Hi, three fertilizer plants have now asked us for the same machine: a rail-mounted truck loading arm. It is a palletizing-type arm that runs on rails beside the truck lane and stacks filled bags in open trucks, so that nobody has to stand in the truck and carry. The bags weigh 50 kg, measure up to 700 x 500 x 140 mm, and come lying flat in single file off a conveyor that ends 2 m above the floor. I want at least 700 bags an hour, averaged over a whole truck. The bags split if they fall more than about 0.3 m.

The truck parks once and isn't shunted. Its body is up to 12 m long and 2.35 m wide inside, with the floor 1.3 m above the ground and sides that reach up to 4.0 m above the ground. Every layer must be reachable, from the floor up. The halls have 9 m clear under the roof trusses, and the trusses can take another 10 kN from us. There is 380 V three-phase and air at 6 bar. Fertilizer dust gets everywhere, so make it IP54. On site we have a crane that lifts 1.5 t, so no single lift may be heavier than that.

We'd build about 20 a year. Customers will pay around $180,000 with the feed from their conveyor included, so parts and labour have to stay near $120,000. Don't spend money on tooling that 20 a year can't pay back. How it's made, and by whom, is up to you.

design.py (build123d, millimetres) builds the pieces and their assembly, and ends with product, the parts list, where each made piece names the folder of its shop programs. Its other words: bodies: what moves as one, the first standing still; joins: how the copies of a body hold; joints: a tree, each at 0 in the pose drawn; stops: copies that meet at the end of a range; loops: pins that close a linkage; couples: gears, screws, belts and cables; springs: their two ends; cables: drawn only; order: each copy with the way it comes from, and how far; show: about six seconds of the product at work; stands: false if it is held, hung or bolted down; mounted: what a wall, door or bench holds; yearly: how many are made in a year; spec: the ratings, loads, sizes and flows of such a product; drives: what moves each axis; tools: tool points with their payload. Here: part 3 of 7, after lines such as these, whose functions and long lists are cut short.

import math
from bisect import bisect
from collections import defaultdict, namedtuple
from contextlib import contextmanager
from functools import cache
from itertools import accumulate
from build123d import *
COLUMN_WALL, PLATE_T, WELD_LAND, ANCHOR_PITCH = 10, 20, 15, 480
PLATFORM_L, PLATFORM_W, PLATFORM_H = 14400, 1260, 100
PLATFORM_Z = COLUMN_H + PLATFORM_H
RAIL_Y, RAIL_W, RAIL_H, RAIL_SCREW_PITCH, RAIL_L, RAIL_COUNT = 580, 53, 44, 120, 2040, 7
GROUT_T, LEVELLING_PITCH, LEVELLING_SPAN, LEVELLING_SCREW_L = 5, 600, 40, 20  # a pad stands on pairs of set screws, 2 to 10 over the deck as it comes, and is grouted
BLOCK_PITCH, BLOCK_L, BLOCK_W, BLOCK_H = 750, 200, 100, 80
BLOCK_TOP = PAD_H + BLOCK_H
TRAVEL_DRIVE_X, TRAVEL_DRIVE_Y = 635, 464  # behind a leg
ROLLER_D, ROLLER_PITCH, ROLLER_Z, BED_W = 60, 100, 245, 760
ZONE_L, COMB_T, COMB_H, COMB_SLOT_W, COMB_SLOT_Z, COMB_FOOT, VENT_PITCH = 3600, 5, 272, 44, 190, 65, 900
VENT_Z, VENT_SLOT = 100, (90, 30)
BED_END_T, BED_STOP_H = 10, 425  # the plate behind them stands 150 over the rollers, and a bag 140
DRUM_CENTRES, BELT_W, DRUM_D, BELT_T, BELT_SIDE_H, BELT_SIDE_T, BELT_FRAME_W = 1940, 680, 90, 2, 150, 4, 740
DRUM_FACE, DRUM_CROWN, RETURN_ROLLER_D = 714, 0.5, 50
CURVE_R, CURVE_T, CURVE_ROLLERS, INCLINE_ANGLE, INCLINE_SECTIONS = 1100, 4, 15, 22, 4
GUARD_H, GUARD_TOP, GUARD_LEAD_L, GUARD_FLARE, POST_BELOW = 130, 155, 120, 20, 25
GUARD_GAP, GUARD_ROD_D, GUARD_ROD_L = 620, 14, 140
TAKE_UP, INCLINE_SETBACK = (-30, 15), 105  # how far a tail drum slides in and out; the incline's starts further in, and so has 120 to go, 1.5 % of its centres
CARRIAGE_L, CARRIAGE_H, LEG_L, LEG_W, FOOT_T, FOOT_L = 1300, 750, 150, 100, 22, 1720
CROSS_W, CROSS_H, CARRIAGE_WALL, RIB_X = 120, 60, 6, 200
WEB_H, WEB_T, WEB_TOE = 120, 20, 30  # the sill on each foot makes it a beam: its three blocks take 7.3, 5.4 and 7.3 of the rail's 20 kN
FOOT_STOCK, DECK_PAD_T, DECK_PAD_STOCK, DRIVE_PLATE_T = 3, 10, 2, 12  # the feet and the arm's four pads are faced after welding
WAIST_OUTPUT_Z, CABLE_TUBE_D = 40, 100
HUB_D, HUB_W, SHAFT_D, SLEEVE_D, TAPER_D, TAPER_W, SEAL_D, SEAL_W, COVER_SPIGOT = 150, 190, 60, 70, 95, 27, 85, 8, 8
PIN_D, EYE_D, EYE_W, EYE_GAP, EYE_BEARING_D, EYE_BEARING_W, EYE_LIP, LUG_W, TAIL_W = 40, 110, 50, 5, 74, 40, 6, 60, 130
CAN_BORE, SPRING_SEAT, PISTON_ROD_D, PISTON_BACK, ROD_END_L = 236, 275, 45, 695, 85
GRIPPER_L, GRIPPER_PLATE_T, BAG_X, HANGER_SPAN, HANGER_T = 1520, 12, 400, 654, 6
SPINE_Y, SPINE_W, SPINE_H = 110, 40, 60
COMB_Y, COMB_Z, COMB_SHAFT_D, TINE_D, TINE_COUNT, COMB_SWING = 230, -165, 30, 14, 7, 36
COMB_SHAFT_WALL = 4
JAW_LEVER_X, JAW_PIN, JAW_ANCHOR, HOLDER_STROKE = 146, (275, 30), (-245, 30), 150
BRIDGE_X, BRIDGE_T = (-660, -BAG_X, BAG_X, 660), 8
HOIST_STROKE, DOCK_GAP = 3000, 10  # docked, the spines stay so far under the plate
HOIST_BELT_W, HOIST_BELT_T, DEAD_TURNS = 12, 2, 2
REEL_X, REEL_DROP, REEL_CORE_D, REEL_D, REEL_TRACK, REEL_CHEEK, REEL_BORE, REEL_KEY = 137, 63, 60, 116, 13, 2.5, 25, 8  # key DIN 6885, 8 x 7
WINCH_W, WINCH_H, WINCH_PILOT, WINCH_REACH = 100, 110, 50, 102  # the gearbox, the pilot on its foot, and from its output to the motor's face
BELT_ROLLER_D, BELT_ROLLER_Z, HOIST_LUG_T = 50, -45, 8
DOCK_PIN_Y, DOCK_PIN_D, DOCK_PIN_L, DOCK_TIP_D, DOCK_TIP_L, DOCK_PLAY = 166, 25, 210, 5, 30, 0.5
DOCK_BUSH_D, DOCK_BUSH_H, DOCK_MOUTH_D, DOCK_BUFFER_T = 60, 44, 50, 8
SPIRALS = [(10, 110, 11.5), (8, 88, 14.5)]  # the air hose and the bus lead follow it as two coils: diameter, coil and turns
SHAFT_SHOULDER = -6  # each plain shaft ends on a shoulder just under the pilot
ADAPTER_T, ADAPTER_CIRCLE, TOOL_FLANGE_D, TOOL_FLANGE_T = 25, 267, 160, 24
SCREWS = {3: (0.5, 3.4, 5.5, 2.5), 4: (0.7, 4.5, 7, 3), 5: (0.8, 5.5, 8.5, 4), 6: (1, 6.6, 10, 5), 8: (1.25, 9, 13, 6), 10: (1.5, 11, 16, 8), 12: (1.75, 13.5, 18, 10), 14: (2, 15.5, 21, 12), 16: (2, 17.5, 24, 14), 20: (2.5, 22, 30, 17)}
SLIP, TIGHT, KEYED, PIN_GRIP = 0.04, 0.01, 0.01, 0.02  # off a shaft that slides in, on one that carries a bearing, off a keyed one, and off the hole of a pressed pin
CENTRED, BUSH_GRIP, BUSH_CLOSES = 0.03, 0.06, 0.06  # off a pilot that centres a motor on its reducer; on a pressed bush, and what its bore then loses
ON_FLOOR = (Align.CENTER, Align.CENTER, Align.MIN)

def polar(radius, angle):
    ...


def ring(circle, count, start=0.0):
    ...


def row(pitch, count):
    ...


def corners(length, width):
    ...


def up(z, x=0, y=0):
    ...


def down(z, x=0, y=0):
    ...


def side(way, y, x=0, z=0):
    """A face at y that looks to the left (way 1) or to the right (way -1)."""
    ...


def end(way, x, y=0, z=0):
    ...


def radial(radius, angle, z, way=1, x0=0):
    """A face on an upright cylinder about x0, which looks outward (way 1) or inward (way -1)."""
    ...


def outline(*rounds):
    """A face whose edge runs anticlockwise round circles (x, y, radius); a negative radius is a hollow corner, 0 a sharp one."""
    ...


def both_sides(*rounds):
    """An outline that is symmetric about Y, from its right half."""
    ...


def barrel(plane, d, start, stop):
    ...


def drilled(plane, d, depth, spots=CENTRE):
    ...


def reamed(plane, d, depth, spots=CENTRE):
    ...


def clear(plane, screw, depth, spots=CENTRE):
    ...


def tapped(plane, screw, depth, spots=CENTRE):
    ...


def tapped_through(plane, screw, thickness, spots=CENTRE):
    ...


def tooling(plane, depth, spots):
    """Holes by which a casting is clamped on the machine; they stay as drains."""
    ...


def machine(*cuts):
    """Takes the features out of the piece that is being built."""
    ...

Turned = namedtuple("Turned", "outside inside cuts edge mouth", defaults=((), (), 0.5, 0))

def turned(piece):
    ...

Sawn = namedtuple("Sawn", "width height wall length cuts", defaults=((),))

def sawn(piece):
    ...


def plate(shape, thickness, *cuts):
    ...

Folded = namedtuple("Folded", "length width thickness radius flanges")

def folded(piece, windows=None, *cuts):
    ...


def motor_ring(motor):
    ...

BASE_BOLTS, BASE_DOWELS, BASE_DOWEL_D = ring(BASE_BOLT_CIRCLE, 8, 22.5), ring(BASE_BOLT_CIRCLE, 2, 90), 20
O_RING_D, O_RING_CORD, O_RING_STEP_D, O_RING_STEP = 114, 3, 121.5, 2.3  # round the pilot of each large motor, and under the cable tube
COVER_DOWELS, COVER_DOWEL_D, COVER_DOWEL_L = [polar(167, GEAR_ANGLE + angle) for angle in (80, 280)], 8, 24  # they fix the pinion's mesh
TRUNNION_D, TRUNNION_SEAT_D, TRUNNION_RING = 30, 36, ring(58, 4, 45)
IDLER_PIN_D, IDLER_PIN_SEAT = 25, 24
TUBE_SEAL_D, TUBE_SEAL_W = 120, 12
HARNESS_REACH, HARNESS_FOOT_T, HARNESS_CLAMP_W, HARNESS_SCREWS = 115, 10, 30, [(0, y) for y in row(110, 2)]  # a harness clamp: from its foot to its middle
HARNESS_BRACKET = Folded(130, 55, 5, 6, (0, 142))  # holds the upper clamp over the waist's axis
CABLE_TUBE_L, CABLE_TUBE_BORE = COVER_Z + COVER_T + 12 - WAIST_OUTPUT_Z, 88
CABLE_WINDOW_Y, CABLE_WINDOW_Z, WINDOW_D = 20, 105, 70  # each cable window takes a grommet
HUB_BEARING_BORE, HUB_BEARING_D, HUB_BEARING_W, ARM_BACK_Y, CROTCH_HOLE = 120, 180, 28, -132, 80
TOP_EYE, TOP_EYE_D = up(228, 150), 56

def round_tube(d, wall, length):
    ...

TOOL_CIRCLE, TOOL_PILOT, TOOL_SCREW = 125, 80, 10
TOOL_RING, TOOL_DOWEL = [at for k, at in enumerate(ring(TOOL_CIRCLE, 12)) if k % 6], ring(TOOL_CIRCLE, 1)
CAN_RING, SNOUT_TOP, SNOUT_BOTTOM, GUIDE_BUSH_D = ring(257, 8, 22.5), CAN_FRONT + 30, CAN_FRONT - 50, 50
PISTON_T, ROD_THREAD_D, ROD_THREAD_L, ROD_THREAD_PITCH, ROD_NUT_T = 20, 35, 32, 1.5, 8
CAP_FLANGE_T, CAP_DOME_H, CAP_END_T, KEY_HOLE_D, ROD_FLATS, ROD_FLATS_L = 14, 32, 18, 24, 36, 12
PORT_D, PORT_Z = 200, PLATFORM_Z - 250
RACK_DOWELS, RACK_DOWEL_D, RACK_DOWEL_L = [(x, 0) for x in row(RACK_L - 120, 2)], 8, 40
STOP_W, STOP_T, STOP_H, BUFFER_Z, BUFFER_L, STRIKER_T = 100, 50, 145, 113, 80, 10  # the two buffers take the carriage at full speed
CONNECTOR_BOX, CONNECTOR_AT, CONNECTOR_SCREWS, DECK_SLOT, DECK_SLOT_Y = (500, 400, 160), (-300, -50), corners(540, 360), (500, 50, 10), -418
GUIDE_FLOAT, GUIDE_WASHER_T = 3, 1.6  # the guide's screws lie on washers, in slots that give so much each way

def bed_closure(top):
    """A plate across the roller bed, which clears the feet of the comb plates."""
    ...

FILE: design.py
@cache
def make_bed_stop():
    """Closes the far end, so that no bag can be pushed off it."""
    return bed_closure(BED_STOP_H)


DRUM_DROP, DRUM_INSET, BEARING_BOLTS, TORQUE_LEG = 50, 90, [(-42.5, 0), (42.5, 0)], 210
DRUM_Y = BELT_SIDE_H / 2 - DRUM_DROP
BELT_SIDE = Folded(DRUM_CENTRES + 2 * DRUM_INSET, BELT_SIDE_H, BELT_SIDE_T, 5, (34, 34))
BELT_BED = Folded(DRUM_CENTRES - 170, BELT_FRAME_W, 3, 3, (60, 60))
INCLINE_BED, TAIL_BED = (BELT_BED._replace(length=length) for length in (BELT_SIDE.length, BELT_BED.length - INCLINE_SETBACK))  # they butt, so that the incline's bed is unbroken
NIP_GUARD = Folded(BELT_FRAME_W + 2 * BELT_SIDE.flanges[0], 800, 3, 3, (140, 0))  # under and behind the incline's tail drum
ROLLER_GUARD_REACH, ROLLER_GUARD_SCREW_X = 1000, (-940, -400, 90)  # a second guard closes the lowest return roller's nip, and ends so far from it; the next roller is 2.9 m up
NIP_SCREW_X, NIP_SCREW_Z, RETURN_Y = (400, 940), 21, -(DRUM_D + RETURN_ROLLER_D) / 2 - BELT_T
EAR_R = 13.5  # of a flange bearing
EAR_T, NUT_PLATE_T, LAP_T, LAP_H, LAP_L, LAP_DROP, LAP_ON_CURVE, LAP_SCREW_X = 11, 10, 5, 50, 100, 60, 10, (20, 70)  # lap screws: from the drum toward the side's end
NUT_PLATE_THREADS = tapped_through(up(NUT_PLATE_T), 10, NUT_PLATE_T, BEARING_BOLTS)
JACK_Z, JACK_FROM, JACK_SCREW_L, LONG_JACK_L = 10, 92, 80, 200
JACK_LUG = Sawn(50, 2 * JACK_Z, 0, 16, [tapped_through(end(-1, 0), 10, 16)])  # it bridges the slot, and its screw pushes a tail bearing out
BED_SCREW_X, BED_SCREW_Y, TORQUE_SCREW_X, BED_TOP = row(600, 3), 20, row(DRUM_CENTRES - 2 * TORQUE_LEG, 2), DRUM_D / 2 - 0.5


@cache
def make_belt_side():
    with BuildSketch() as windows:
        stroke = TAKE_UP[1] - TAKE_UP[0] + INCLINE_SETBACK
        for way in (-1, 1):
            with Locations((way * (DRUM_CENTRES / 2 + TAKE_UP[1] - stroke / 2), DRUM_Y)):
                SlotCenterToCenter(stroke, COMB_SHAFT_D + 3)
                SlotCenterToCenter(stroke + 2 * BEARING_BOLTS[1][0], SCREWS[10][1])
            with Locations(*((way * (DRUM_CENTRES / 2 + x), DRUM_Y - LAP_DROP) for x in LAP_SCREW_X)):
                Circle(SCREWS[8][1] / 2)
        with Locations(*((x, DRUM_Y + BED_SCREW_Y) for x in BED_SCREW_X), *((x, DRUM_Y) for x in TORQUE_SCREW_X), (0, DRUM_Y + RETURN_Y)):
            Circle(SCREWS[8][1] / 2)
    return folded(BELT_SIDE, windows.sketch, clear(side(-1, -BELT_SIDE_H / 2, 0, NIP_SCREW_Z), 8, BELT_SIDE_T, [(way * x, 0) for x in (ROLLER_GUARD_SCREW_X[-1], *NIP_SCREW_X) for way in (-1, 1)]))


@cache
def make_nut_plate():
    """Behind the slots of a belt side; the bearing's two screws draw it tight."""
    with BuildSketch() as shape:
        RectangleRounded(110, 50, 8)
        Circle(COMB_SHAFT_D / 2 + 1.5, mode=Mode.SUBTRACT)
    return plate(shape.sketch, NUT_PLATE_T, NUT_PLATE_THREADS)


@cache
def make_lap_plate():
    """Welded to the curve or the bed's end, and bolted inside a side of the short belt."""
    with BuildSketch() as shape:
        Rectangle(LAP_L, LAP_H, align=(Align.MIN, Align.CENTER))
        with Locations(*((x, 0) for x in LAP_SCREW_X)):
            Circle(SCREWS[8][1] / 2, mode=Mode.SUBTRACT)
    return plate(shape.sketch, LAP_T)


def bed_shift(bed):
    """From the middle of a section to the middle of its bed: all beds begin at the same place behind the head."""
    return (bed.length - BELT_BED.length) / 2


def slider_bed(bed):
    holes = [(BED_SCREW_Y, BED_SCREW_X), (0, TORQUE_SCREW_X[:1])]
    return folded(bed, None, *(clear(side(way, way * BELT_FRAME_W / 2, -bed_shift(bed), BED_TOP - y), 8, 3, [(x, 0) for x in xs]) for way in (1, -1) for y, xs in holes))


@cache
def make_belt_bed():
    return slider_bed(BELT_BED)


@cache
def make_incline_bed():
    return slider_bed(INCLINE_BED)


@cache
def make_tail_bed():
    return slider_bed(TAIL_BED)


NIP_GUARD_X = BELT_SIDE.length / 2 + 10 - NIP_GUARD.width / 2  # its middle, from that of the last section
NIP_GUARD_HOLES, ROLLER_GUARD_HOLES = ([(z, NIP_GUARD_X - x) for z in row(BELT_FRAME_W + 2 * NIP_SCREW_Z, 2) for x in along] for along in (NIP_SCREW_X, ROLLER_GUARD_SCREW_X))


@cache
def make_nip_guard():
    return folded(NIP_GUARD, None, clear(up(NIP_GUARD.thickness), 8, NIP_GUARD.thickness, NIP_GUARD_HOLES))


@cache
def make_roller_guard():
    """A flat sheet that goes on from the nip guard's open end. Its corners are notched for the legs."""
    start = NIP_GUARD.width / 2 + 2
    with BuildSketch() as shape:
        with Locations((0, start)):
            Rectangle(NIP_GUARD.length, NIP_GUARD_X + ROLLER_GUARD_REACH - start, align=(Align.CENTER, Align.MIN))
        with Locations(*((z, start) for z in row(NIP_GUARD.length, 2))):
            RectangleRounded(76, 270, 4, mode=Mode.SUBTRACT)
    return plate(shape.sketch, NIP_GUARD.thickness, clear(up(NIP_GUARD.thickness), 8, NIP_GUARD.thickness, ROLLER_GUARD_HOLES))


CURVE_IN, CURVE_OUT, CURVE_H, CONE_Z = CURVE_R - BELT_FRAME_W / 2, CURVE_R + BELT_FRAME_W / 2, 130, -34
CONE_ANGLES = [90 * (k + 0.5) / CURVE_ROLLERS for k in range(CURVE_ROLLERS)]
MOTOR_ANGLES = CONE_ANGLES[1::3]
STUB_D, STUB_FLATS, STUB_OUT, STUB_PLAY, CONE_SPACER_L = 12, 10, 16, 0.15, 24  # a motor roller's hollow cable stub, and the spacer at its other end
Rolled = namedtuple("Rolled", "radius height cuts keyed", defaults=((),))


def flatted(play):
    """The section of a motor roller's stub; its flats face along X."""
    with BuildSketch() as shape:
        Circle(STUB_D / 2 + play)
        Rectangle(STUB_FLATS + 2 * play, 2 * STUB_D, mode=Mode.INTERSECT)
    return shape.face()


def curve_side(radius, keyed=()):
    holes = {angle: radial(radius + CURVE_T + 1, angle, CURVE_H + CONE_Z) for angle in CONE_ANGLES}
    return Rolled(radius, CURVE_H, [clear(at, 8, CURVE_T + 2) for angle, at in holes.items() if angle not in keyed], [holes[angle] for angle in keyed])


def rolled(piece):
    """A strip rolled to a quarter circle, from +X to +Y."""
    with BuildPart() as strip:
        with BuildSketch(Plane.XZ):
            with Locations((piece.radius, 0)):
                Rectangle(CURVE_T, piece.height, align=Align.MIN)
        revolve(axis=Axis.Z, revolution_arc=90)
        for at in piece.keyed:
            extrude(at * flatted(STUB_PLAY), amount=-CURVE_T - 2, mode=Mode.SUBTRACT)
        machine(*piece.cuts)
    return strip.part


INNER_CURVE, OUTER_CURVE = curve_side(CURVE_IN - CURVE_T), curve_side(CURVE_OUT, MOTOR_ANGLES)
INNER_GUARD, OUTER_GUARD = Rolled(CURVE_R - GUARD_GAP / 2 - CURVE_T, GUARD_H, []), Rolled(CURVE_R + GUARD_GAP / 2, GUARD_H, [])
GUARD_ROD_Z = CURVE_H + GUARD_TOP - GUARD_H / 2
DRIVE_BOX, DRIVE_BOX_SCREWS = (260, 160, 70), [(x, 0) for x in row(180, 2)]  # the motor rollers' supply and drivers hang under the middle tie
CURVE_TIE = Sawn(30, 30, 2, BELT_FRAME_W - 0.2, [drilled(up(15, BELT_FRAME_W / 2), 12, 3, DRIVE_BOX_SCREWS), clear(down(-15, BELT_FRAME_W / 2), 6, 3, DRIVE_BOX_SCREWS)])


def screwed_on(tube_height, wall, x, holes):
    """Holes for the M6 screws of what sits on a tube; the key reaches them through the far wall."""
    return [clear(up(tube_height / 2, x), 6, wall + 1, holes), drilled(down(-tube_height / 2, x), 12, wall + 1, holes)]


def hung_post(width, height, wall, length, cuts=()):
    """The feed has no leg under the curve. It hangs from the hall's roof by four M12 rods of 2 kN each and two diagonal stays, which are the builder's work
    like the anchors; their forks are pinned through these posts."""
    for_the_rod = drilled(up(height / 2, POST_BELOW + GUARD_ROD_Z), GUARD_ROD_D + 0.2, height + 1)
    return Sawn(width, height, wall, length, [drilled(side(1, width / 2, length - 45), 13, width + 1), *cuts, for_the_rod])


COUNTER_X, DISPLAY_Z, COUNTER_SCREWS = 330, 600, [(x, 0) for x in row(50, 2)]  # the bag counter's head on the gate's bar, and its display on the case
GUARD_POST, GATE_POST = hung_post(50, 30, 2, POST_BELOW + CURVE_H + GUARD_TOP), hung_post(50, 50, 3, 505)
GATE_CASE = hung_post(120, 60, 3, 725, screwed_on(60, 3, DISPLAY_Z, COUNTER_SCREWS))
GATE_BAR = Sawn(30, 30, 2, BELT_FRAME_W + 2 * CURVE_T + 0.3, screwed_on(30, 2, COUNTER_X, COUNTER_SCREWS))


@cache
def make_inner_curve():
    return rolled(INNER_CURVE)


@cache
def make_outer_curve():
    return rolled(OUTER_CURVE)


@cache
def make_inner_guard():
    return rolled(INNER_GUARD)


@cache
def make_outer_guard():
    return rolled(OUTER_GUARD)


@cache
def make_guard_lead():
    """Stands at each end of a guard; its lower edge rises clear of the belt."""
    with BuildSketch() as shape:
        Polygon((0, 0), (40, 25), (GUARD_LEAD_L, 25), (GUARD_LEAD_L, GUARD_H), (0, GUARD_H), align=None)
        fillet(shape.vertices().group_by(Axis.X)[-1], 12)
    return plate(shape.sketch, CURVE_T)


@cache
def make_guard_rod():
    with BuildPart() as rod:
        with BuildSketch(Plane.YZ):
            Circle(GUARD_ROD_D / 2)
        extrude(amount=GUARD_ROD_L)
    return rod.part


@cache
def make_jack_lug():
    return sawn(JACK_LUG)


@cache
def make_curve_tie():
    return sawn(CURVE_TIE)


@cache
def make_guard_post():
    return sawn(GUARD_POST)


@cache
def make_gate_case():
    return sawn(GATE_CASE)


@cache
def make_gate_post():
    return sawn(GATE_POST)


@cache
def make_gate_bar():
    return sawn(GATE_BAR)


BELT_TOP = PLATFORM_Z + ROLLER_Z + ROLLER_D / 2
DRUM_Z, INCLINE_GAP, INCLINE_SPAN, LEG_INSET = BELT_TOP - DRUM_D / 2 - BELT_T, 130, DRUM_CENTRES + (INCLINE_SECTIONS - 1) * BELT_SIDE.length, 700
INCLINE_CENTRES = INCLINE_SPAN - INCLINE_SETBACK


def sloped(along, above):
    """A point of the incline, out from its head drum and up from it."""
    return tuple(a + b for a, b in zip(polar(along, -INCLINE_ANGLE), polar(above, 90 - INCLINE_ANGLE)))


LEG_TOP = sloped(INCLINE_CENTRES - LEG_INSET, DRUM_DROP - BELT_SIDE_H)
LEG_FOOT_T = 10
INCLINE_LEG = Sawn(50, 50, 3, DRUM_Z + LEG_TOP[1] - LEG_FOOT_T)


@cache
def make_splice_plate():
    """Welded to the curve, and bolted inside a side of the incline."""
    root, low, high = -INCLINE_GAP - LAP_ON_CURVE, -LAP_DROP - LAP_H / 2, -LAP_DROP + LAP_H / 2
    with BuildSketch() as shape:
        Polygon((root, BELT_TOP - DRUM_Z - CURVE_H), sloped(0, low), sloped(0, high), sloped(-DRUM_INSET, high), (root, 0), align=None)
        with Locations(*(sloped(-x, -LAP_DROP) for x in LAP_SCREW_X)):
            Circle(SCREWS[8][1] / 2, mode=Mode.SUBTRACT)
    return plate(shape.sketch, LAP_T)


@cache
def make_leg_foot():
    """For two M12 anchors."""
    with BuildSketch() as shape:
        RectangleRounded(160, 80, 8)
        with Locations(*((x, 0) for x in row(116, 2))):
            Circle(7, mode=Mode.SUBTRACT)
    return plate(shape.sketch, LEG_FOOT_T)


@cache
def make_incline_leg():
    with BuildPart() as leg:
        add(sawn(INCLINE_LEG._replace(length=INCLINE_LEG.length + 20)))
        split(bisect_by=Plane((INCLINE_LEG.length, 0, 0), z_dir=(*polar(1, INCLINE_ANGLE), 0)), keep=Keep.BOTTOM)
    return leg.part


# ================================================================ Carriage

FOOT_TOP, DECK_UNDER = BLOCK_TOP + FOOT_T, CARRIAGE_H - PLATE_T
LEG = Sawn(LEG_W, LEG_L, CARRIAGE_WALL, DECK_UNDER - FOOT_TOP)
CARRIAGE_BEAM = Sawn(LEG_W, LEG_L, CARRIAGE_WALL, CARRIAGE_L - 2 * LEG_L)
DECK_RIB = Sawn(CROSS_W, CROSS_H, CARRIAGE_WALL, PLATFORM_W - 2 * LEG_W)
BLOCK_SCREWS = [(x + dx, dy) for x in row(BLOCK_PITCH, 3) for dx, dy in corners(95, 75)]
GEARBOX_RING, GEARBOX_PILOT, GEARBOX_L = ring(130, 4, 45), 90, 190
DRIVE_PLATE_L, DRIVE_PLATE_W, DRIVE_SCREWS, DRIVE_FORK, MESH_SET = 230, 116, corners(176, 70), 116, 1  # the travel drive slides so far each way, to set its backlash
JUNCTION_Y, JUNCTION_SCREWS = -400, corners(236, 176)
BASE_THREADS = tapped_through(up(PLATE_T), 20, PLATE_T, BASE_BOLTS)
JUNCTION_THREADS = tapped(down(0, 0, JUNCTION_Y), 6, 12, JUNCTION_SCREWS)
SCANNER_X, SCANNER_SCREWS = -390, corners(50, 120)
SCANNER_THREADS = tapped(down(0, SCANNER_X), 6, 12, SCANNER_SCREWS)
BASE_DOWEL_L, DECK_CABLE_HOLE = 50, 110
DOWEL_SPOTS = [(y, x) for x, y in BASE_DOWELS]
HARNESS_CLAMP_X = 460
HARNESS_THREADS = tapped(down(0, HARNESS_CLAMP_X), 8, 14, HARNESS_SCREWS)
CARRIAGE_DECK_CUTS = [BASE_THREADS, JUNCTION_THREADS, SCANNER_THREADS, HARNESS_THREADS, reamed(up(PLATE_T), BASE_DOWEL_D - 2 * PIN_GRIP, PLATE_T + 2, DOWEL_SPOTS)]
DECK_PAD_R, DECK_PAD_W, DECK_PAD_L = 290, 90, 310  # each takes two of the base's screws, and lets a dowel pass
DECK_PAD_CUTS = [clear(up(DECK_PAD_T, 0, -DECK_PAD_R), 20, DECK_PAD_T + 1, BASE_BOLTS[1:3]), drilled(up(DECK_PAD_T, 0, -DECK_PAD_R), BASE_DOWEL_D + 0.5, DECK_PAD_T + 1, BASE_DOWELS[:1])]
FOOT_W = LEG_W + 10
FOOT_CUTS = [clear(up(FOOT_T), 12, FOOT_T + 1, BLOCK_SCREWS)]
DRIVE_THREADS = tapped_through(up(FOOT_T, TRAVEL_DRIVE_X, TRAVEL_DRIVE_Y - RAIL_Y), 10, FOOT_T + FOOT_STOCK, DRIVE_SCREWS)
DRIVE_FOOT_CUTS = [tooling(up(FOOT_T), FOOT_T + FOOT_STOCK + 1, [(x, 0) for x in row(370, 4)]), clear(up(FOOT_T), 12, FOOT_T + FOOT_STOCK + 1, BLOCK_SCREWS), DRIVE_THREADS]
BLOCK_SEAT_L, BLOCK_SEAT_W = BLOCK_L + 10, BLOCK_W + 20
DRIVE_PLATE_CUTS = [clear(up(DRIVE_PLATE_T), 8, DRIVE_PLATE_T + 1, GEARBOX_RING)]


def leg_slot():
    """The foot's web runs through both walls; the weld closes the slot's round end."""
    with BuildSketch() as slot:
        RectangleRounded(WEB_H + 26, WEB_T + 0.4, 6, align=(Align.MIN, Align.CENTER))
    return Pos(-20, 0) * slot.face()


@cache
def make_leg():
    with BuildPart() as leg:
        add(sawn(LEG))
        extrude(leg_slot(), amount=LEG_L, both=True, mode=Mode.SUBTRACT)
    return leg.part


@cache
def make_foot_web():
    toe, knee = FOOT_L / 2 - 10, CARRIAGE_L / 2 + 15
    with BuildSketch() as shape:
        Polygon((-toe, 0), (toe, 0), (toe, WEB_TOE), (knee, WEB_H), (-knee, WEB_H), (-toe, WEB_TOE), align=None)
    return plate(shape.sketch, WEB_T)


@cache
def make_carriage_beam():
    return sawn(CARRIAGE_BEAM)


@cache
def make_deck_rib():
    return sawn(DECK_RIB)


@cache
def make_carriage_deck():
    with BuildSketch() as shape:
        RectangleRounded(CARRIAGE_L, PLATFORM_W, 2 * CARRIAGE_WALL)
        Circle(DECK_CABLE_HOLE / 2, mode=Mode.SUBTRACT)  # for the cables
    return plate(shape.sketch, PLATE_T, *CARRIAGE_DECK_CUTS)


@cache
def make_deck_pad():
    with BuildSketch() as shape:
        RectangleRounded(DECK_PAD_L, DECK_PAD_W, 20)
    return plate(shape.sketch, DECK_PAD_T, *DECK_PAD_CUTS)


@cache
def make_foot():
    with BuildSketch() as shape:
        RectangleRounded(FOOT_L, FOOT_W, 8)
    return plate(shape.sketch, FOOT_T, *FOOT_CUTS)


def drive_foot_outline():
    with BuildSketch() as shape:
        RectangleRounded(FOOT_L, FOOT_W, 8)
        with Locations((TRAVEL_DRIVE_X, TRAVEL_DRIVE_Y - RAIL_Y)):
            with Locations((0, 12)):
                RectangleRounded(DRIVE_PLATE_L, DRIVE_PLATE_W + 24, 10)
            with Locations((0, -12)):
                RectangleRounded(DRIVE_FORK, DRIVE_PLATE_W + 24, 10, mode=Mode.SUBTRACT)
    return shape.face()


def block_seats():
    with BuildSketch() as seats:
        with Locations(*((x, (BLOCK_W - BLOCK_SEAT_W) / 2) for x in row(BLOCK_PITCH, 3))):
            RectangleRounded(BLOCK_SEAT_L, BLOCK_SEAT_W, 12)
    return seats.sketch


@cache
def make_drive_foot():
    """It has a fork for the travel drive, and three seats whose shoulders line up the guide blocks."""
    with BuildPart() as foot:
        extrude(up(-FOOT_STOCK) * drive_foot_outline(), amount=FOOT_STOCK + FOOT_T, dir=(0, 0, 1))
        extrude(block_seats(), amount=-FOOT_STOCK, mode=Mode.SUBTRACT)
        machine(*DRIVE_FOOT_CUTS)
    return foot.part


@cache
def make_drive_plate():
    """The travel gearbox is screwed to it on the bench, and it to the foot from above."""
    with BuildSketch() as shape:
        RectangleRounded(DRIVE_PLATE_L, DRIVE_PLATE_W, 10)
        Circle(GEARBOX_PILOT / 2 + 0.15, mode=Mode.SUBTRACT)
        with Locations(*DRIVE_SCREWS):
            SlotCenterToCenter(2 * MESH_SET, SCREWS[10][1], rotation=90, mode=Mode.SUBTRACT)
    return plate(shape.sketch, DRIVE_PLATE_T, *DRIVE_PLATE_CUTS)


@cache
def make_striker():
    """On each end of a foot, for the buffer."""
    with BuildSketch() as shape:
        RectangleRounded(LEG_W - 8, 80, 10)
    return plate(shape.sketch, STRIKER_T)


@cache
def make_gusset():
    with BuildSketch() as shape:
        Rectangle(70, 70, align=Align.MIN)
        with Locations((76, 76)):
            Circle(66, mode=Mode.SUBTRACT)
    return plate(shape.sketch, 10)


# ================================================================ Gripper: X along it, hanging from z = 0

SPINE_TOP, SPINE_UNDER = -GRIPPER_PLATE_T, -GRIPPER_PLATE_T - SPINE_H
BRIDGE_BOLTS, UNIT_SCREWS = corners(90, 2 * SPINE_Y), corners(34, 90)
SPINE_SLEEVE_D, SPINE_SLEEVE_WALL = 14, 2.5  # the bridges' screws clamp through sleeves
SPINE = Sawn(SPINE_W, SPINE_H, 3, GRIPPER_L, [drilled(up(SPINE_H / 2, GRIPPER_L / 2), SPINE_SLEEVE_D + 0.2, SPINE_H + 1, [(x + dx, 0) for x in BRIDGE_X for dx in row(90, 2)])])
TRAY_R, TRAY_H, TRAY_T, TRAY_CORNER, TRAY_HOLE, TRAY_SCREWS = 196, 36, 1.5, 6, TOOL_FLANGE_D + 4, ring(184, 4, 45)  # the pan in which the gripper's two lines roll
TRAY_CLAMP_R, TRAY_CLAMP_ANGLE, TRAY_CLAMP_SKEW, TRAY_PORT, TRAY_PORT_D = 153, -134, 25, (-122, -68), 54  # behind the clamp the lines go down to the hoist
TRAY_THREADS, TRAY_CLAMP_THREAD = (tapped_through(up(GRIPPER_PLATE_T), m, GRIPPER_PLATE_T, at) for m, at in ((5, TRAY_SCREWS), (6, [polar(TRAY_CLAMP_R, TRAY_CLAMP_ANGLE)])))
TRAY_CUTS = [clear(up(TRAY_T), cut.d, TRAY_T + 1, cut.spots) for cut in (TRAY_THREADS, TRAY_CLAMP_THREAD)] + [drilled(up(TRAY_T), TRAY_PORT_D, TRAY_T + 1, [TRAY_PORT])]
WINCH_SCREWS, DOCK_PINS = corners(72, 72), [(0, y) for y in (DOCK_PIN_Y, -DOCK_PIN_Y)]
WINCH_THREADS = tapped_through(down(0, REEL_X), 8, GRIPPER_PLATE_T, WINCH_SCREWS)

GRIPPER_PLATE_CUTS = [clear(down(0), TOOL_SCREW, GRIPPER_PLATE_T + 1, TOOL_RING), reamed(up(GRIPPER_PLATE_T), 10 - PIN_GRIP, GRIPPER_PLATE_T + 2, [(x, -y) for x, y in TOOL_DOWEL]), TRAY_THREADS, TRAY_CLAMP_THREAD,
                      WINCH_THREADS]
CENTRING_RING = Turned([(TOOL_PILOT - SLIP, 15)], [(60, 15)], edge=1)
TINE_SLANT, TINE_BACK, TINE_OUT, TINE_HEEL, TINE_TIP, TINE_BENDS = 55, 16, 70, -312, (-155, -325), (60, 110)  # open, the tips stand 585 apart
TINE_PATH = [polar(-TINE_BACK, -TINE_SLANT), (TINE_OUT, -TINE_OUT * math.tan(math.radians(TINE_SLANT))), (TINE_OUT, TINE_HEEL), TINE_TIP]
TINE_X, COMB_SHAFT_L, TINE_BAR_Z = row(ROLLER_PITCH, TINE_COUNT), HANGER_SPAN + HANGER_T + 72, -165
TINE_ENTRY = Plane((COMB_SHAFT_L / 2, *polar(COMB_SHAFT_D / 2, -TINE_SLANT)), (1, 0, 0), (0, *polar(1, -TINE_SLANT)))
COMB_SHAFT_CUTS = [drilled(TINE_ENTRY, TINE_D + 0.25, COMB_SHAFT_D + 1, [(x, 0) for x in TINE_X])]
TINE_BAR = Sawn(6, 30, 0, TINE_X[-1] - TINE_X[0] + 40)
JAW_LEVER_T, JAW_EYE_W, JAW_PIN_D, JAW_PIN_L, JAW_PIN_THREAD, JAW_WASHER_T = 12, 21, 16, 25, 18, 3
LEVER_TIP = (JAW_PIN[0] - COMB_Y, JAW_PIN[1] - COMB_Z)
JAW_LEVER_CUTS = [tapped_through(up(JAW_LEVER_T), 12, JAW_LEVER_T, [LEVER_TIP])]
JAW_ANCHOR_CUTS = [tapped_through(up(JAW_LEVER_T), 12, JAW_LEVER_T, [JAW_ANCHOR])]
BRIDGE_CUTS = [clear(up(BRIDGE_T), 8, BRIDGE_T + 1, BRIDGE_BOLTS + UNIT_SCREWS)]
PRESS_PLATE = Folded(520, 300, 2, 4, (28, 28))
NEST_Y, NEST_Z, LINE_WAY_Y, LINE_WAY_Z = SPINE_Y - SPINE_W / 2, -172, 128, (-94, -132)  # the room that the hoist takes, and the lines' way past it under each spine


@cache
def make_spine():
    return sawn(SPINE)


@cache
def make_tine_bar():
    return sawn(TINE_BAR)


@cache
def make_centring_ring():
    return turned(CENTRING_RING)


@cache
def make_spine_sleeve():
    return round_tube(SPINE_SLEEVE_D, SPINE_SLEEVE_WALL, SPINE_H)


@cache
def make_gripper_plate():
    """It stays on the flange, under the tray, and carries the hoist and the two dock pins."""
    with BuildSketch() as shape:
        add(outline((175, -40, 15), (175, 40, 15), (100, 122, -40), (*DOCK_PINS[0], DOCK_BUSH_D / 2), (-85, 125, -35), (-175, 75, 15), (-175, -70, 15), (-112, -102, 20), (-75, -150, -20),
                    (*DOCK_PINS[1], DOCK_BUSH_D / 2), (100, -122, -40)))
        Circle(TOOL_PILOT / 2 + 0.1, mode=Mode.SUBTRACT)
        with Locations(*DOCK_PINS):
            Circle(DOCK_PIN_D / 2 + 0.1, mode=Mode.SUBTRACT)
        with Locations((REEL_X, 0)):
            Circle(WINCH_PILOT / 2 + 0.1, mode=Mode.SUBTRACT)
        with Locations(TRAY_PORT):
            Circle(TRAY_PORT_D / 2, mode=Mode.SUBTRACT)
        with Locations((-138, 18)):
            RectangleRounded(64, 64, 15, mode=Mode.SUBTRACT)
    return plate(shape.sketch, GRIPPER_PLATE_T, *GRIPPER_PLATE_CUTS)


@cache
def make_cable_tray():
    inside = TRAY_R - TRAY_T
    with BuildPart() as tray:
        with BuildSketch(Plane.XZ) as section:
            Polygon((TRAY_HOLE / 2, 0), (TRAY_R, 0), (TRAY_R, TRAY_H), (inside, TRAY_H), (inside, TRAY_T), (TRAY_HOLE / 2, TRAY_T), align=None)
            for corner, radius in (((TRAY_R, 0), TRAY_CORNER + TRAY_T), ((inside, TRAY_T), TRAY_CORNER)):
                fillet(section.vertices().sort_by_distance(corner)[0], radius)
        revolve(axis=Axis.Z)
        machine(*TRAY_CUTS)
    return tray.part


def hanger(underside, *windows):
    """A cross plate under the spines; the comb shafts rise into its two slots."""
    with BuildSketch() as shape:
        add(outline((-COMB_Y - 30, COMB_Z, 36), *underside, (COMB_Y + 30, COMB_Z, 36), (150, SPINE_UNDER - 30, 30), (-150, SPINE_UNDER - 30, 30)))
        for y in (-COMB_Y, COMB_Y):
            with Locations((y, COMB_Z - 40)):
                SlotCenterToCenter(80, COMB_SHAFT_D + 4, rotation=90, mode=Mode.SUBTRACT)
            with Locations(*((y + dy, COMB_Z) for dy, _ in BEARING_BOLTS)):
                Circle(SCREWS[10][1] / 2, mode=Mode.SUBTRACT)
        add(list(windows), mode=Mode.SUBTRACT)
    return plate(shape.sketch, HANGER_T)


@cache
def make_hanger():
    arch = [(-COMB_Y + 40, COMB_Z - 10, 26), (0, COMB_Z - 220, -240), (COMB_Y - 40, COMB_Z - 10, 26)]
    return hanger(arch, *(Pos(y, SPINE_UNDER - 38) * SlotOverall(70, 32) for y in row(100, 3)))


@cache
def make_inner_hanger():
    """It is cut down between the spines, where the hoist nests."""
    top, bottom = LINE_WAY_Z
    return hanger([], both_sides((NEST_Y - 20, NEST_Z + 20, 20), (NEST_Y + 8, bottom - 8, -8), (LINE_WAY_Y - 8, bottom + 8, 8), (LINE_WAY_Y - 8, top - 8, 8), (NEST_Y + 8, top + 8, -8), (NEST_Y, 0, 0)))


@cache
def make_bridge():
    with BuildSketch() as shape:
        RectangleRounded(140, 2 * SPINE_Y + SPINE_W, 12)
        Circle(22, mode=Mode.SUBTRACT)
    return plate(shape.sketch, BRIDGE_T, *BRIDGE_CUTS)


@cache
def make_comb_shaft():
    with BuildPart() as shaft:
        with BuildSketch(Plane.YZ):
            Circle(COMB_SHAFT_D / 2)
            Circle(COMB_SHAFT_D / 2 - COMB_SHAFT_WALL, mode=Mode.SUBTRACT)
        extrude(amount=COMB_SHAFT_L)
        machine(*COMB_SHAFT_CUTS)
    return shaft.part


@cache
def make_tine():
    with BuildPart() as tine:
        with BuildLine(Plane.YZ) as path:
            FilletPolyline(*TINE_PATH, radius=TINE_BENDS)
        with BuildSketch(Plane((0, *TINE_PATH[0]), (1, 0, 0), (0, *polar(1, -TINE_SLANT)))):
            Circle(TINE_D / 2)
        sweep(path=path.wire())
        chamfer(tine.faces().filter_by(GeomType.PLANE).edges(), 2)
    return tine.part


@cache
def make_jaw_lever():
    with BuildSketch() as shape:
        add(outline((0, 0, 28), (*LEVER_TIP, 18)))
        Circle(COMB_SHAFT_D / 2 + 0.15, mode=Mode.SUBTRACT)
    return plate(shape.sketch, JAW_LEVER_T, *JAW_LEVER_CUTS)


@cache
def make_jaw_anchor():
    flank = -SPINE_Y - SPINE_W / 2
    return plate(outline((flank, SPINE_UNDER + 6, 0), (flank, SPINE_TOP - 6, 0), (flank - 55, SPINE_TOP + 14, -20), (*JAW_ANCHOR, 19), (flank - 75, SPINE_TOP - 20, 20)), JAW_LEVER_T, *JAW_ANCHOR_CUTS)


@cache
def make_press_plate():
    return folded(PRESS_PLATE, None, clear(up(PRESS_PLATE.thickness), 8, PRESS_PLATE.thickness, UNIT_SCREWS))


# ================================================================ Hoist

# Each reel winds two belts on themselves. The first leaves its underside and goes over a roller beside the motor; the second drops straight from it.
PAID_OUT_R = REEL_CORE_D / 2 + DEAD_TURNS * HOIST_BELT_T
COIL_R = round(math.sqrt(PAID_OUT_R**2 + HOIST_STROKE * HOIST_BELT_T / math.pi))
REEL_Z, REEL_W, REEL_SHOULDER = -GRIPPER_PLATE_T - REEL_DROP, 2 * REEL_TRACK + 3 * REEL_CHEEK, WINCH_W / 2 + 1
REEL_Y, TRACKS = (REEL_SHOULDER, -REEL_SHOULDER - REEL_W), [REEL_W / 2 + z for z in row(REEL_TRACK + REEL_CHEEK, 2)]
FALL_X, ROLLER_WRAP_R = REEL_X + COIL_R, (BELT_ROLLER_D + HOIST_BELT_T) / 2
BELT_ROLLER_X, BELT_ROLLER_W = ROLLER_WRAP_R - FALL_X, REEL_TRACK + 2 * REEL_CHEEK
BELT_SPAN = REEL_X - BELT_ROLLER_X, BELT_ROLLER_Z - REEL_Z
BELT_SLOPE = math.degrees(math.atan2(*BELT_SPAN[::-1]) + math.asin((COIL_R + ROLLER_WRAP_R) / math.hypot(*BELT_SPAN)))
# Each belt's end is screwed on a quarter turn from where that belt leaves, so that all four coils are equally thick and the gripper stays level.
BELT_END_ANGLES = (180 + round(BELT_SLOPE), 90)
BELT_END_THREADS = [tapped(radial(REEL_CORE_D / 2, angle, z), 4, 10) for angle, z in zip(BELT_END_ANGLES, TRACKS)]
REEL_SET_THREAD = tapped_through(radial(REEL_CORE_D / 2, -90, TRACKS[1]), 6, (REEL_CORE_D - REEL_BORE) / 2)
HOIST_REEL, REEL_KEYWAY_TOP = Turned([(REEL_D, REEL_W)], [(REEL_BORE, REEL_W)], [*BELT_END_THREADS, REEL_SET_THREAD]), REEL_BORE / 2 + 3.3
ROLLER_LUG_CUTS = [clear(up(HOIST_LUG_T), 8, HOIST_LUG_T + 1)]
# The dock pins find their bushes from 22 off, and have centred the gripper before the hoist comes between its spines.
DOCK_PIN_SINK, DOCK_BORE = 3, DOCK_PIN_D + DOCK_PLAY  # each pin is welded in its hole from above, and ground flush
DOCK_BUSH_THREADS = tapped(down(0), 6, 20, ring(43, 4, 45))
DOCK_BUSH = Turned([(DOCK_BUSH_D, DOCK_BUSH_H)], [(DOCK_BORE, DOCK_BUSH_H)], [DOCK_BUSH_THREADS], mouth=DOCK_MOUTH_D)
DOCK_LUG_CUTS = [clear(up(HOIST_LUG_T), 6, HOIST_LUG_T + 1, DOCK_BUSH_THREADS.spots)]
BELT_SOCKET, BELT_SOCKET_SCREWS = (40, 44, 14), [(x, 0) for x in row(28, 2)]
BELT_SOCKETS = [(y + TRACKS[1], LINE_WAY_Z[1] - BELT_SOCKET[1] / 2 + 4) for y in REEL_Y]
YOKE_H, YOKE_LEG = 36, 24
YOKE_CUTS = [clear(up(HANGER_T, *at), 6, HANGER_T + 1, BELT_SOCKET_SCREWS) for at in BELT_SOCKETS]
CRADLE, CRADLE_Z, CRADLE_CLAMP_AT = Folded(2 * BAG_X - HANGER_SPAN - HANGER_T, 160, 2, 3, (130, 130)), -304, (-61, 53)
CRADLE_CUTS = [clear(up(CRADLE.thickness), 6, CRADLE.thickness, [CRADLE_CLAMP_AT]), drilled(up(CRADLE.thickness), 70, CRADLE.thickness), drilled(side(1, CRADLE.width / 2, 0, 65), 80, CRADLE.width)]


@cache
def make_hoist_reel():
    with BuildPart() as reel:
        add(turned(HOIST_REEL))
        with BuildSketch(*(up(z) for z in TRACKS)):
            Circle(REEL_D / 2)
            Circle(REEL_CORE_D / 2, mode=Mode.SUBTRACT)
        extrude(amount=REEL_TRACK / 2, both=True, mode=Mode.SUBTRACT)
        Box(REEL_KEYWAY_TOP, REEL_KEY, REEL_W, align=(Align.MIN, Align.CENTER, Align.MIN), mode=Mode.SUBTRACT)
    return reel.part


@cache
def make_roller_lug():
    top = -GRIPPER_PLATE_T - BELT_ROLLER_Z
    return plate(outline((0, 0, 16), (16, top, 0), (-16, top, 0)), HOIST_LUG_T, *ROLLER_LUG_CUTS)


@cache
def make_dock_pin():
    return revolved((0, 0), (DOCK_PIN_D / 2, 0), (DOCK_PIN_D / 2, DOCK_PIN_L - DOCK_TIP_L), (DOCK_TIP_D / 2, DOCK_PIN_L), (0, DOCK_PIN_L))


@cache
def make_dock_bush():
    return turned(DOCK_BUSH)


@cache
def make_dock_lug():
    flank, r = SPINE_Y + SPINE_W / 2 - DOCK_PIN_Y, DOCK_BUSH_D / 2 + 2
    with BuildSketch() as shape:
        add(outline((-r, flank, 0), (r, flank, 0), (0, 0, r)))
        Circle(DOCK_BORE / 2 + 1, mode=Mode.SUBTRACT)
    return plate(shape.sketch, HOIST_LUG_T, *DOCK_LUG_CUTS)


@cache
def make_belt_yoke():
    """A stirrup on the spines' outer flanks, on which two belts end."""
    flank, top, bar = SPINE_Y + SPINE_W / 2, SPINE_TOP - 16, LINE_WAY_Z[1]
    return plate(both_sides((flank + YOKE_LEG - 30, bar - YOKE_H + 30, 30), (flank + YOKE_LEG - 16, top - 16, 16), (flank, top, 0), (flank - 8, bar + 8, -8)), HANGER_T, *YOKE_CUTS)


@cache
def make_spiral_cradle():
    return folded(CRADLE, None, *CRADLE_CUTS)


# ================================================================ Bought parts, modelled simply


def ring_part(bore, outside, width):
    return turned(Turned([(outside, width)], [(bore, width)], edge=0))


def revolved(*profile):
    with BuildPart() as part:
        with BuildSketch(Plane.XZ):
            Polygon(*profile, align=None)
        revolve(axis=Axis.Z)
    return part.part


def socketed(blank, top, key, depth):
    with BuildPart() as part:
        add(blank)
        with BuildSketch(up(top)):
            RegularPolygon(key / 2, 6, major_radius=False)
        extrude(amount=-depth, mode=Mode.SUBTRACT)
    return part.part


@cache
def make_screw(m, length):
    """ISO 4762"""
    r, head = m / 2, SCREWS[m][2] / 2
    return socketed(revolved((0, -length), (r - 0.5, -length), (r, 0.5 - length), (r, 0), (head, 0), (head, 0.9 * m), (head - 0.1 * m, m), (0, m)), m, SCREWS[m][3], 0.55 * m)


@cache
def make_sunk_screw(m, length):
    """ISO 10642"""
    r = m / 2
    return socketed(revolved((0, -length), (r - 0.5, -length), (r, 0.5 - length), (r, -0.62 * m), (1.12 * m, 0), (0, 0)), 0, SCREWS[m][3] * 0.8, 0.35 * m)


@cache
def make_set_screw():
    return socketed(revolved((0, -8), (2.4, -8), (3, -7.4), (3, 0), (0, 0)), 0, 3, 3)


@cache
def make_levelling_screw():
    """ISO 4026"""
    return socketed(revolved((0, -LEVELLING_SCREW_L), (4.4, -LEVELLING_SCREW_L), (5, 0.6 - LEVELLING_SCREW_L), (5, 0), (0, 0)), 0, 5, 6)


def nut(m, flats, height, collar=0):
    with BuildPart() as part:
        with BuildSketch():
            RegularPolygon(flats / 2, 6, major_radius=False)
        extrude(amount=height)
        Cylinder(0.47 * flats, height + collar, align=ON_FLOOR)
        Cylinder(m / 2, height + collar, align=ON_FLOOR, mode=Mode.SUBTRACT)
    return part.part


@cache
def make_nut_m10():
    return nut(10, 16, 8.4)


@cache
def make_jack_screw(length):
    """ISO 4017"""
    with BuildPart() as screw:
        with BuildSketch():
            RegularPolygon(8, 6, major_radius=False)
        extrude(amount=6.4)
        add(revolved((0, -length), (4.3, -length), (5, 0.7 - length), (5, 0), (0, 0)))
    return screw.part


WASHER_T = 2


@cache
def make_washer_m8():
    return ring_part(8.4, 16, GUIDE_WASHER_T)


@cache
def make_washer_m10():
    return ring_part(10.5, 20, WASHER_T)


@cache
def make_lock_nut_m6():
    return nut(6, 10, 5.2, 1.8)


@cache
def make_lock_nut_m8():
    return nut(8, 13, 6.8, 2.4)


@cache
def make_lock_nut_m10():
    return nut(10, 16, 8.4, 3)


@cache
def make_thin_nut_m12():
    return nut(12, 18, 6)


@cache
def make_washer_m16():
    return ring_part(17, 30, JAW_WASHER_T)


@cache
def make_rod_nut():
    with BuildPart() as part:
        add(ring_part(ROD_THREAD_D, 52, ROD_NUT_T))
        with PolarLocations(26, 4):
            Box(4, 5, ROD_NUT_T, align=ON_FLOOR, mode=Mode.SUBTRACT)
    return part.part


@cache
def make_grease_nipple():
    return revolved((0, -7), (4, -7), (4, 0), (5, 0), (5, 4), (2.2, 7), (3.25, 9.5), (2.2, 12), (0, 12))


LUG_T, LUG_L, EARTH_D = 2, 26, 8


@cache
def make_earth_lug():
    with BuildPart() as lug:
        extrude(outline((0, 0, 6), (12, 0, 4)), amount=LUG_T)
        add(barrel(end(1, 0, 0, EARTH_D / 2), EARTH_D, 10, LUG_L))
        Cylinder(3.2, LUG_T, align=ON_FLOOR, mode=Mode.SUBTRACT)
    return lug.part


HYBRID_D = 11  # one cable for the hoist's drive and the gripper's bus
ARM_LINES = list(zip(row(13, 4), (11, 8, HYBRID_D, 10)))  # place and diameter: the flange's motor and encoder, the hybrid cable, and air


@cache
def make_grommet():
    """Its two lips are drawn as a tight plug"""
    with BuildPart() as grommet:
        with BuildSketch():
            Circle(WINDOW_D / 2 + 1)
            for y, d in ARM_LINES:
                with Locations((0, y)):
                    Circle(d / 2 + 0.1, mode=Mode.SUBTRACT)
        extrude(amount=13, both=True)
    return grommet.part


def bell_mouth(hole, bore, depth=22):
    """A bush whose rim lies on z = 0. Its inner lip is drawn as a tight plug"""
    r = hole / 2
    with BuildPart() as bush:
        with BuildSketch(Plane.XZ) as section:
            Polygon((bore / 2, -depth), (r + 0.5, -depth), (r + 0.5, 0), (r + 8, 0), (r + 8, 10), (bore / 2, 10), align=None)
            fillet(section.vertices().group_by(Axis.X)[0], min(8, 0.4 * (hole - bore)))
        revolve(axis=Axis.Z)
    return bush.part


@cache
def make_cable_bush():
    """The arm's four lines slide through it as the elbow bends."""
    return bell_mouth(CROTCH_HOLE, CROTCH_HOLE - 20)


# Through the waist, each line with its place and diameter: signal, the shoulder's motor, air, the hybrid cable, the motors of waist, flange and forearm, and earth
WAIST_LINES = [*((*at, d) for at, d in zip(ring(56, 7), (10, 15, 10, HYBRID_D, 15, 11, 15))), (0, 0, EARTH_D)]
HARNESS_D, WAIST_BUSH_BORE = 84, 78


@cache
def make_waist_bush():
    return bell_mouth(CABLE_TUBE_BORE, WAIST_BUSH_BORE)


@cache
def make_deck_bush():
    return bell_mouth(DECK_CABLE_HOLE, WAIST_BUSH_BORE)


@cache
def make_port_bush():
    return bell_mouth(PORT_D, PORT_D - 12, COLUMN_WALL + 4)


@cache
def make_harness_clamp():
    """The harness runs through it along X. Its split and the screws that draw it shut are left off"""
    head = end(1, -HARNESS_CLAMP_W / 2, 0, HARNESS_REACH)
    with BuildPart() as clamp:
        Box(HARNESS_CLAMP_W, HARNESS_BRACKET.length, HARNESS_FOOT_T, align=ON_FLOOR)
        Box(HARNESS_CLAMP_W, 40, HARNESS_REACH, align=ON_FLOOR)
        add(barrel(head, HARNESS_D + 12, 0, HARNESS_CLAMP_W))
        add(barrel(head, HARNESS_D, 0, HARNESS_CLAMP_W), mode=Mode.SUBTRACT)
        machine(clear(up(HARNESS_FOOT_T), 8, HARNESS_FOOT_T, HARNESS_SCREWS))
    return clamp.part


@cache
def make_harness_insert():
    with BuildPart() as insert:
        with BuildSketch():
            Circle(HARNESS_D / 2)
            for x, y, d in WAIST_LINES:
                with Locations((x, y)):
                    Circle(d / 2 + 0.1, mode=Mode.SUBTRACT)
        extrude(amount=HARNESS_CLAMP_W / 2, both=True)
    return insert.part


CLAMP_H, CLAMP_LINES = 20, list(zip(row(26, 2), (d for _, d in ARM_LINES[2:])))
SPIRAL_CLAMP_LINES = list(zip(row(26, 2), (d for d, _, _ in SPIRALS)))
MOTOR_CLAMP_H, MOTOR_CLAMP_LINES = 60, list(zip(row(28, 2), (15, 8)))


def twin_clamp(width, height, lines):
    """Two lines run through it along X, near its top."""
    with BuildPart() as clamp:
        Box(16, width, height, align=ON_FLOOR)
        add([barrel(end(1, 0, y, height - CLAMP_H / 2), d + 0.2, -8, 8) for y, d in lines], mode=Mode.SUBTRACT)
        machine(clear(up(height), 6, height))
    return clamp.part


@cache
def make_cable_clamp():
    return twin_clamp(44, CLAMP_H, CLAMP_LINES)


@cache
def make_spiral_clamp():
    return twin_clamp(44, CLAMP_H, SPIRAL_CLAMP_LINES)


@cache
def make_tray_grommet():
    """It lines the port through tray and plate. Its two lips are drawn as a tight lining"""
    return ring_part(TRAY_PORT_D - 3, TRAY_PORT_D + 0.5, GRIPPER_PLATE_T + TRAY_T + 1)


@cache
def make_motor_clamp():
    return twin_clamp(50, MOTOR_CLAMP_H, MOTOR_CLAMP_LINES)


@cache
def make_deck_grommet():
    """Its two lips are drawn as a tight lining"""
    with BuildPart() as grommet:
        with BuildSketch(up(-2)):
            RectangleRounded(DECK_SLOT[0] + 1, DECK_SLOT[1] + 1, DECK_SLOT[2] + 0.5)
            offset(amount=-3.5, mode=Mode.SUBTRACT)
        extrude(amount=PLATE_T + 4)
    return grommet.part


@cache
def make_eye_plug():
    """A blind grommet in the core's eye on top of the forearm. Its two lips are drawn as a tight plug"""
    return revolved((0, -10), (TOP_EYE_D / 2 + 1, -10), (TOP_EYE_D / 2 + 1, 13), (0, 13))


@cache
def make_cap_plug():
    return revolved((KEY_HOLE_D / 2 - 1.5, -12), (KEY_HOLE_D / 2 + 0.04, -12), (KEY_HOLE_D / 2 + 0.04, 0), (18, 0), (18, 2), (0, 2), (0, 0.5), (KEY_HOLE_D / 2 - 1.5, 0.5))


@cache
def make_slot_grommet():
    """Its two lips are drawn as a tight plug"""
    with BuildPart() as grommet:
        with BuildSketch(up(-2)):
            SlotOverall(*(size + 1 for size in VENT_SLOT))
            Circle(5.1, mode=Mode.SUBTRACT)
        extrude(amount=COMB_T + 4)
    return grommet.part


@cache
def make_cover_dowel():
    return turned(Turned([(COVER_DOWEL_D, COVER_DOWEL_L)], edge=0.8))


@cache
def make_base_dowel():
    return turned(Turned([(BASE_DOWEL_D, BASE_DOWEL_L)], edge=2))


@cache
def make_rack_dowel():
    return turned(Turned([(RACK_DOWEL_D, RACK_DOWEL_L)], edge=0.8))


@cache
def make_tool_dowel():
    return turned(Turned([(10, 20)], edge=1))


@cache
def make_taper_cone():
    return revolved((SHAFT_D / 2, 0), (36, 0), (41, TAPER_W), (SHAFT_D / 2, TAPER_W))


@cache
def make_taper_cup():
    return revolved((36.05, 0), (TAPER_D / 2, 0), (TAPER_D / 2, TAPER_W - 5), (36.05 + 5 * (TAPER_W - 5) / TAPER_W, TAPER_W - 5))


@cache
def make_eye_bearing_inner():
    return revolved((PIN_D / 2, 0), (29, 0), (25, EYE_BEARING_W / 2), (29, EYE_BEARING_W), (PIN_D / 2, EYE_BEARING_W))


@cache
def make_eye_bearing_outer():
    return revolved((29.05, 0), (EYE_BEARING_D / 2, 0), (EYE_BEARING_D / 2, EYE_BEARING_W), (29.05, EYE_BEARING_W), (25.05, EYE_BEARING_W / 2))


@cache
def make_idler_bearing_inner():
    return ring_part(IDLER_PIN_D, 33.6, 15)


@cache
def make_idler_bearing_outer():
    return ring_part(33.7, 52, 15)


def race(out, offset):
    """A ring of the hub bearing, from its seat's radius to the ball track."""
    track, w = (HUB_BEARING_BORE + HUB_BEARING_D) / 4 + offset, HUB_BEARING_W
    return revolved((out, 0), (track, 0), (track + 3, w / 2), (track, w), (out, w))


@cache
def make_hub_bearing_inner():
    return race(HUB_BEARING_BORE / 2, -1.55)


@cache
def make_hub_bearing_outer():
    return race(HUB_BEARING_D / 2, -1.5)


def lip_seal(shaft, outside, width):
    r, rim = shaft / 2, outside / 2 + 0.12
    return revolved((rim, 0), (rim, width), (r + 1.5, width), (r - 0.25, 2), (r + 1, 0.5), (r + 3.5, width - 2), (rim - 2, width - 2), (rim - 2, 0))


@cache
def make_pivot_seal():
    return lip_seal(SLEEVE_D, SEAL_D, SEAL_W)


@cache
def make_tube_seal():
    return lip_seal(CABLE_TUBE_D, TUBE_SEAL_D, TUBE_SEAL_W)


@cache
def make_o_ring(bore):
    with BuildPart() as o_ring:
        Torus((bore + O_RING_CORD) / 2, O_RING_CORD / 2)
    return o_ring.part


@cache
def make_guide_bush():
    return ring_part(PISTON_ROD_D, GUIDE_BUSH_D + BUSH_GRIP, SNOUT_TOP - SNOUT_BOTTOM)


TRUNNION_BUSH_L, BALL_W = 17, 28


@cache
def make_trunnion_bush():
    return turned(Turned([(TRUNNION_SEAT_D + BUSH_GRIP, TRUNNION_BUSH_L), (48, 1.8)], [(TRUNNION_D, TRUNNION_BUSH_L + 1.8)], edge=0.3))


@cache
def make_rod_end():
    """Z is the shank, which starts at 0; the eye lies across it."""
    with BuildPart() as rod_end:
        add(barrel(side(1, 0, 0, ROD_END_L), 94, -12, 12))
        add(revolved((ROD_THREAD_D / 2, 0), (23, 0), (23, 40), (12, 52), (0, 52), (0, 36), (ROD_THREAD_D / 2, 36)))
        add(barrel(side(1, 0, 0, ROD_END_L), 54.1, -15, 15), mode=Mode.SUBTRACT)
    return rod_end.part


@cache
def make_rod_end_ball():
    return ring_part(PIN_D, 54, BALL_W)


# Servo motors: the flange lies on z = 0 and the shaft points down. Both sockets face +X.
SOCKET_D, SIGNAL_SOCKET_D, SOCKET_L = 23, 17, 14


def flange_t(motor):
    return motor.flange / 10


def motor_levels(motor):
    """Where the stator and the brake end."""
    return round(0.64 * motor.length), round(0.82 * motor.length)


def power_socket(motor):
    return end(1, motor.flange / 2 - 5, 0, motor_levels(motor)[0] - 26)


def signal_socket(motor):
    return end(1, 0.34 * motor.flange, 0, (motor_levels(motor)[1] + motor.length) / 2 - 2)


def stator(motor, socket=True):
    w, top, neck = motor.flange, motor_levels(motor)[0], motor.circle - SCREWS[motor.screw][2] - 6
    with BuildPart() as part:
        with BuildSketch():
            Rectangle(w, w)
            Circle(0.64 * w, mode=Mode.INTERSECT)
        extrude(amount=flange_t(motor))
        with BuildSketch():
            Rectangle(w - 10, w - 10)
            Rectangle(neck, neck, rotation=45, mode=Mode.INTERSECT)
        extrude(amount=top)
        add(barrel(down(0), motor.pilot - CENTRED, 0, 5))
        if socket:
            add(barrel(power_socket(motor), SOCKET_D, 0, SOCKET_L))
        add([barrel(up(0), motor.shaft + 8.2, -5, top), barrel(up(0), w / 2 + 2, 28, top - 16)], mode=Mode.SUBTRACT)
        machine(clear(up(flange_t(motor)), motor.screw, flange_t(motor), motor_ring(motor)))
    return part.part


def shaft_key(motor, play=0.0):
    return Pos(0, -motor.key / 2 + 0.01 - play, 2 - motor.shaft_l) * Solid.make_box(motor.shaft / 2 + 3 + 10 * play, motor.key - 0.02 + 2 * play, motor.shaft_l + SHAFT_SHOULDER - (2 if play else 8))


def shaft_end_thread(motor):
    return tapped(down(-motor.shaft_l), motor.end_screw, 24)


def rotor(motor):
    top, r, seat_r = motor_levels(motor)[0], motor.shaft / 2, (motor.shaft - KEYED) / 2
    with BuildPart() as part:
        add(revolved((0, -motor.shaft_l), (seat_r, -motor.shaft_l), (seat_r, SHAFT_SHOULDER), (r + 4, SHAFT_SHOULDER), (r + 4, 29), (motor.flange / 4, 29), (motor.flange / 4, top - 17), (r + 4, top - 17),
                     (r + 4, motor.length - 14), (0, motor.length - 14)))
        add(shaft_key(motor))
        machine(shaft_end_thread(motor))
    return part.part


def brake(motor):
    start, stop = motor_levels(motor)
    return revolved((motor.shaft / 2 + 4.1, start), (0.44 * motor.flange, start), (0.44 * motor.flange, stop - 4), (0.44 * motor.flange - 4, stop), (motor.shaft / 2 + 4.1, stop))


def encoder(motor, socket=True):
    start, r, bore = motor_levels(motor)[1], 0.34 * motor.flange, motor.shaft / 2 + 4.1
    with BuildPart() as part:
        add(revolved((bore, start), (r, start), (r, motor.length - 6), (r - 6, motor.length), (0, motor.length), (0, motor.length - 13), (bore, motor.length - 13)))
        if socket:
            add(barrel(signal_socket(motor), SIGNAL_SOCKET_D, -4, SOCKET_L))
    return part.part


GEAR_NOSE_L = 40


def input_gear(motor, outside):
    """The reducer's input, keyed on the motor's shaft and drawn onto it by a screw, in the motor's frame."""
    tip, hole = -motor.shaft_l, SCREWS[motor.end_screw][1] / 2
    with BuildPart() as part:
        add(revolved((hole, tip - GEAR_NOSE_L), (outside / 4, tip - GEAR_NOSE_L), (outside / 4, tip - 12), (outside / 2, tip - 6), (outside / 2, SHAFT_SHOULDER), (motor.shaft / 2, SHAFT_SHOULDER),
                     (motor.shaft / 2, tip - 1), (hole, tip - 1)))
        add(shaft_key(motor, 0.02), mode=Mode.SUBTRACT)
    return part.part

def plug(socket):
    """A round keyed plug whose nut screws onto a socket."""
    r = socket / 2
    return revolved((r, 2), (r + 2.5, 2), (r + 2.5, 22), (r, 24), (r, 44), (r - 4, 50), (0, 50), (0, SOCKET_L), (r, SOCKET_L))
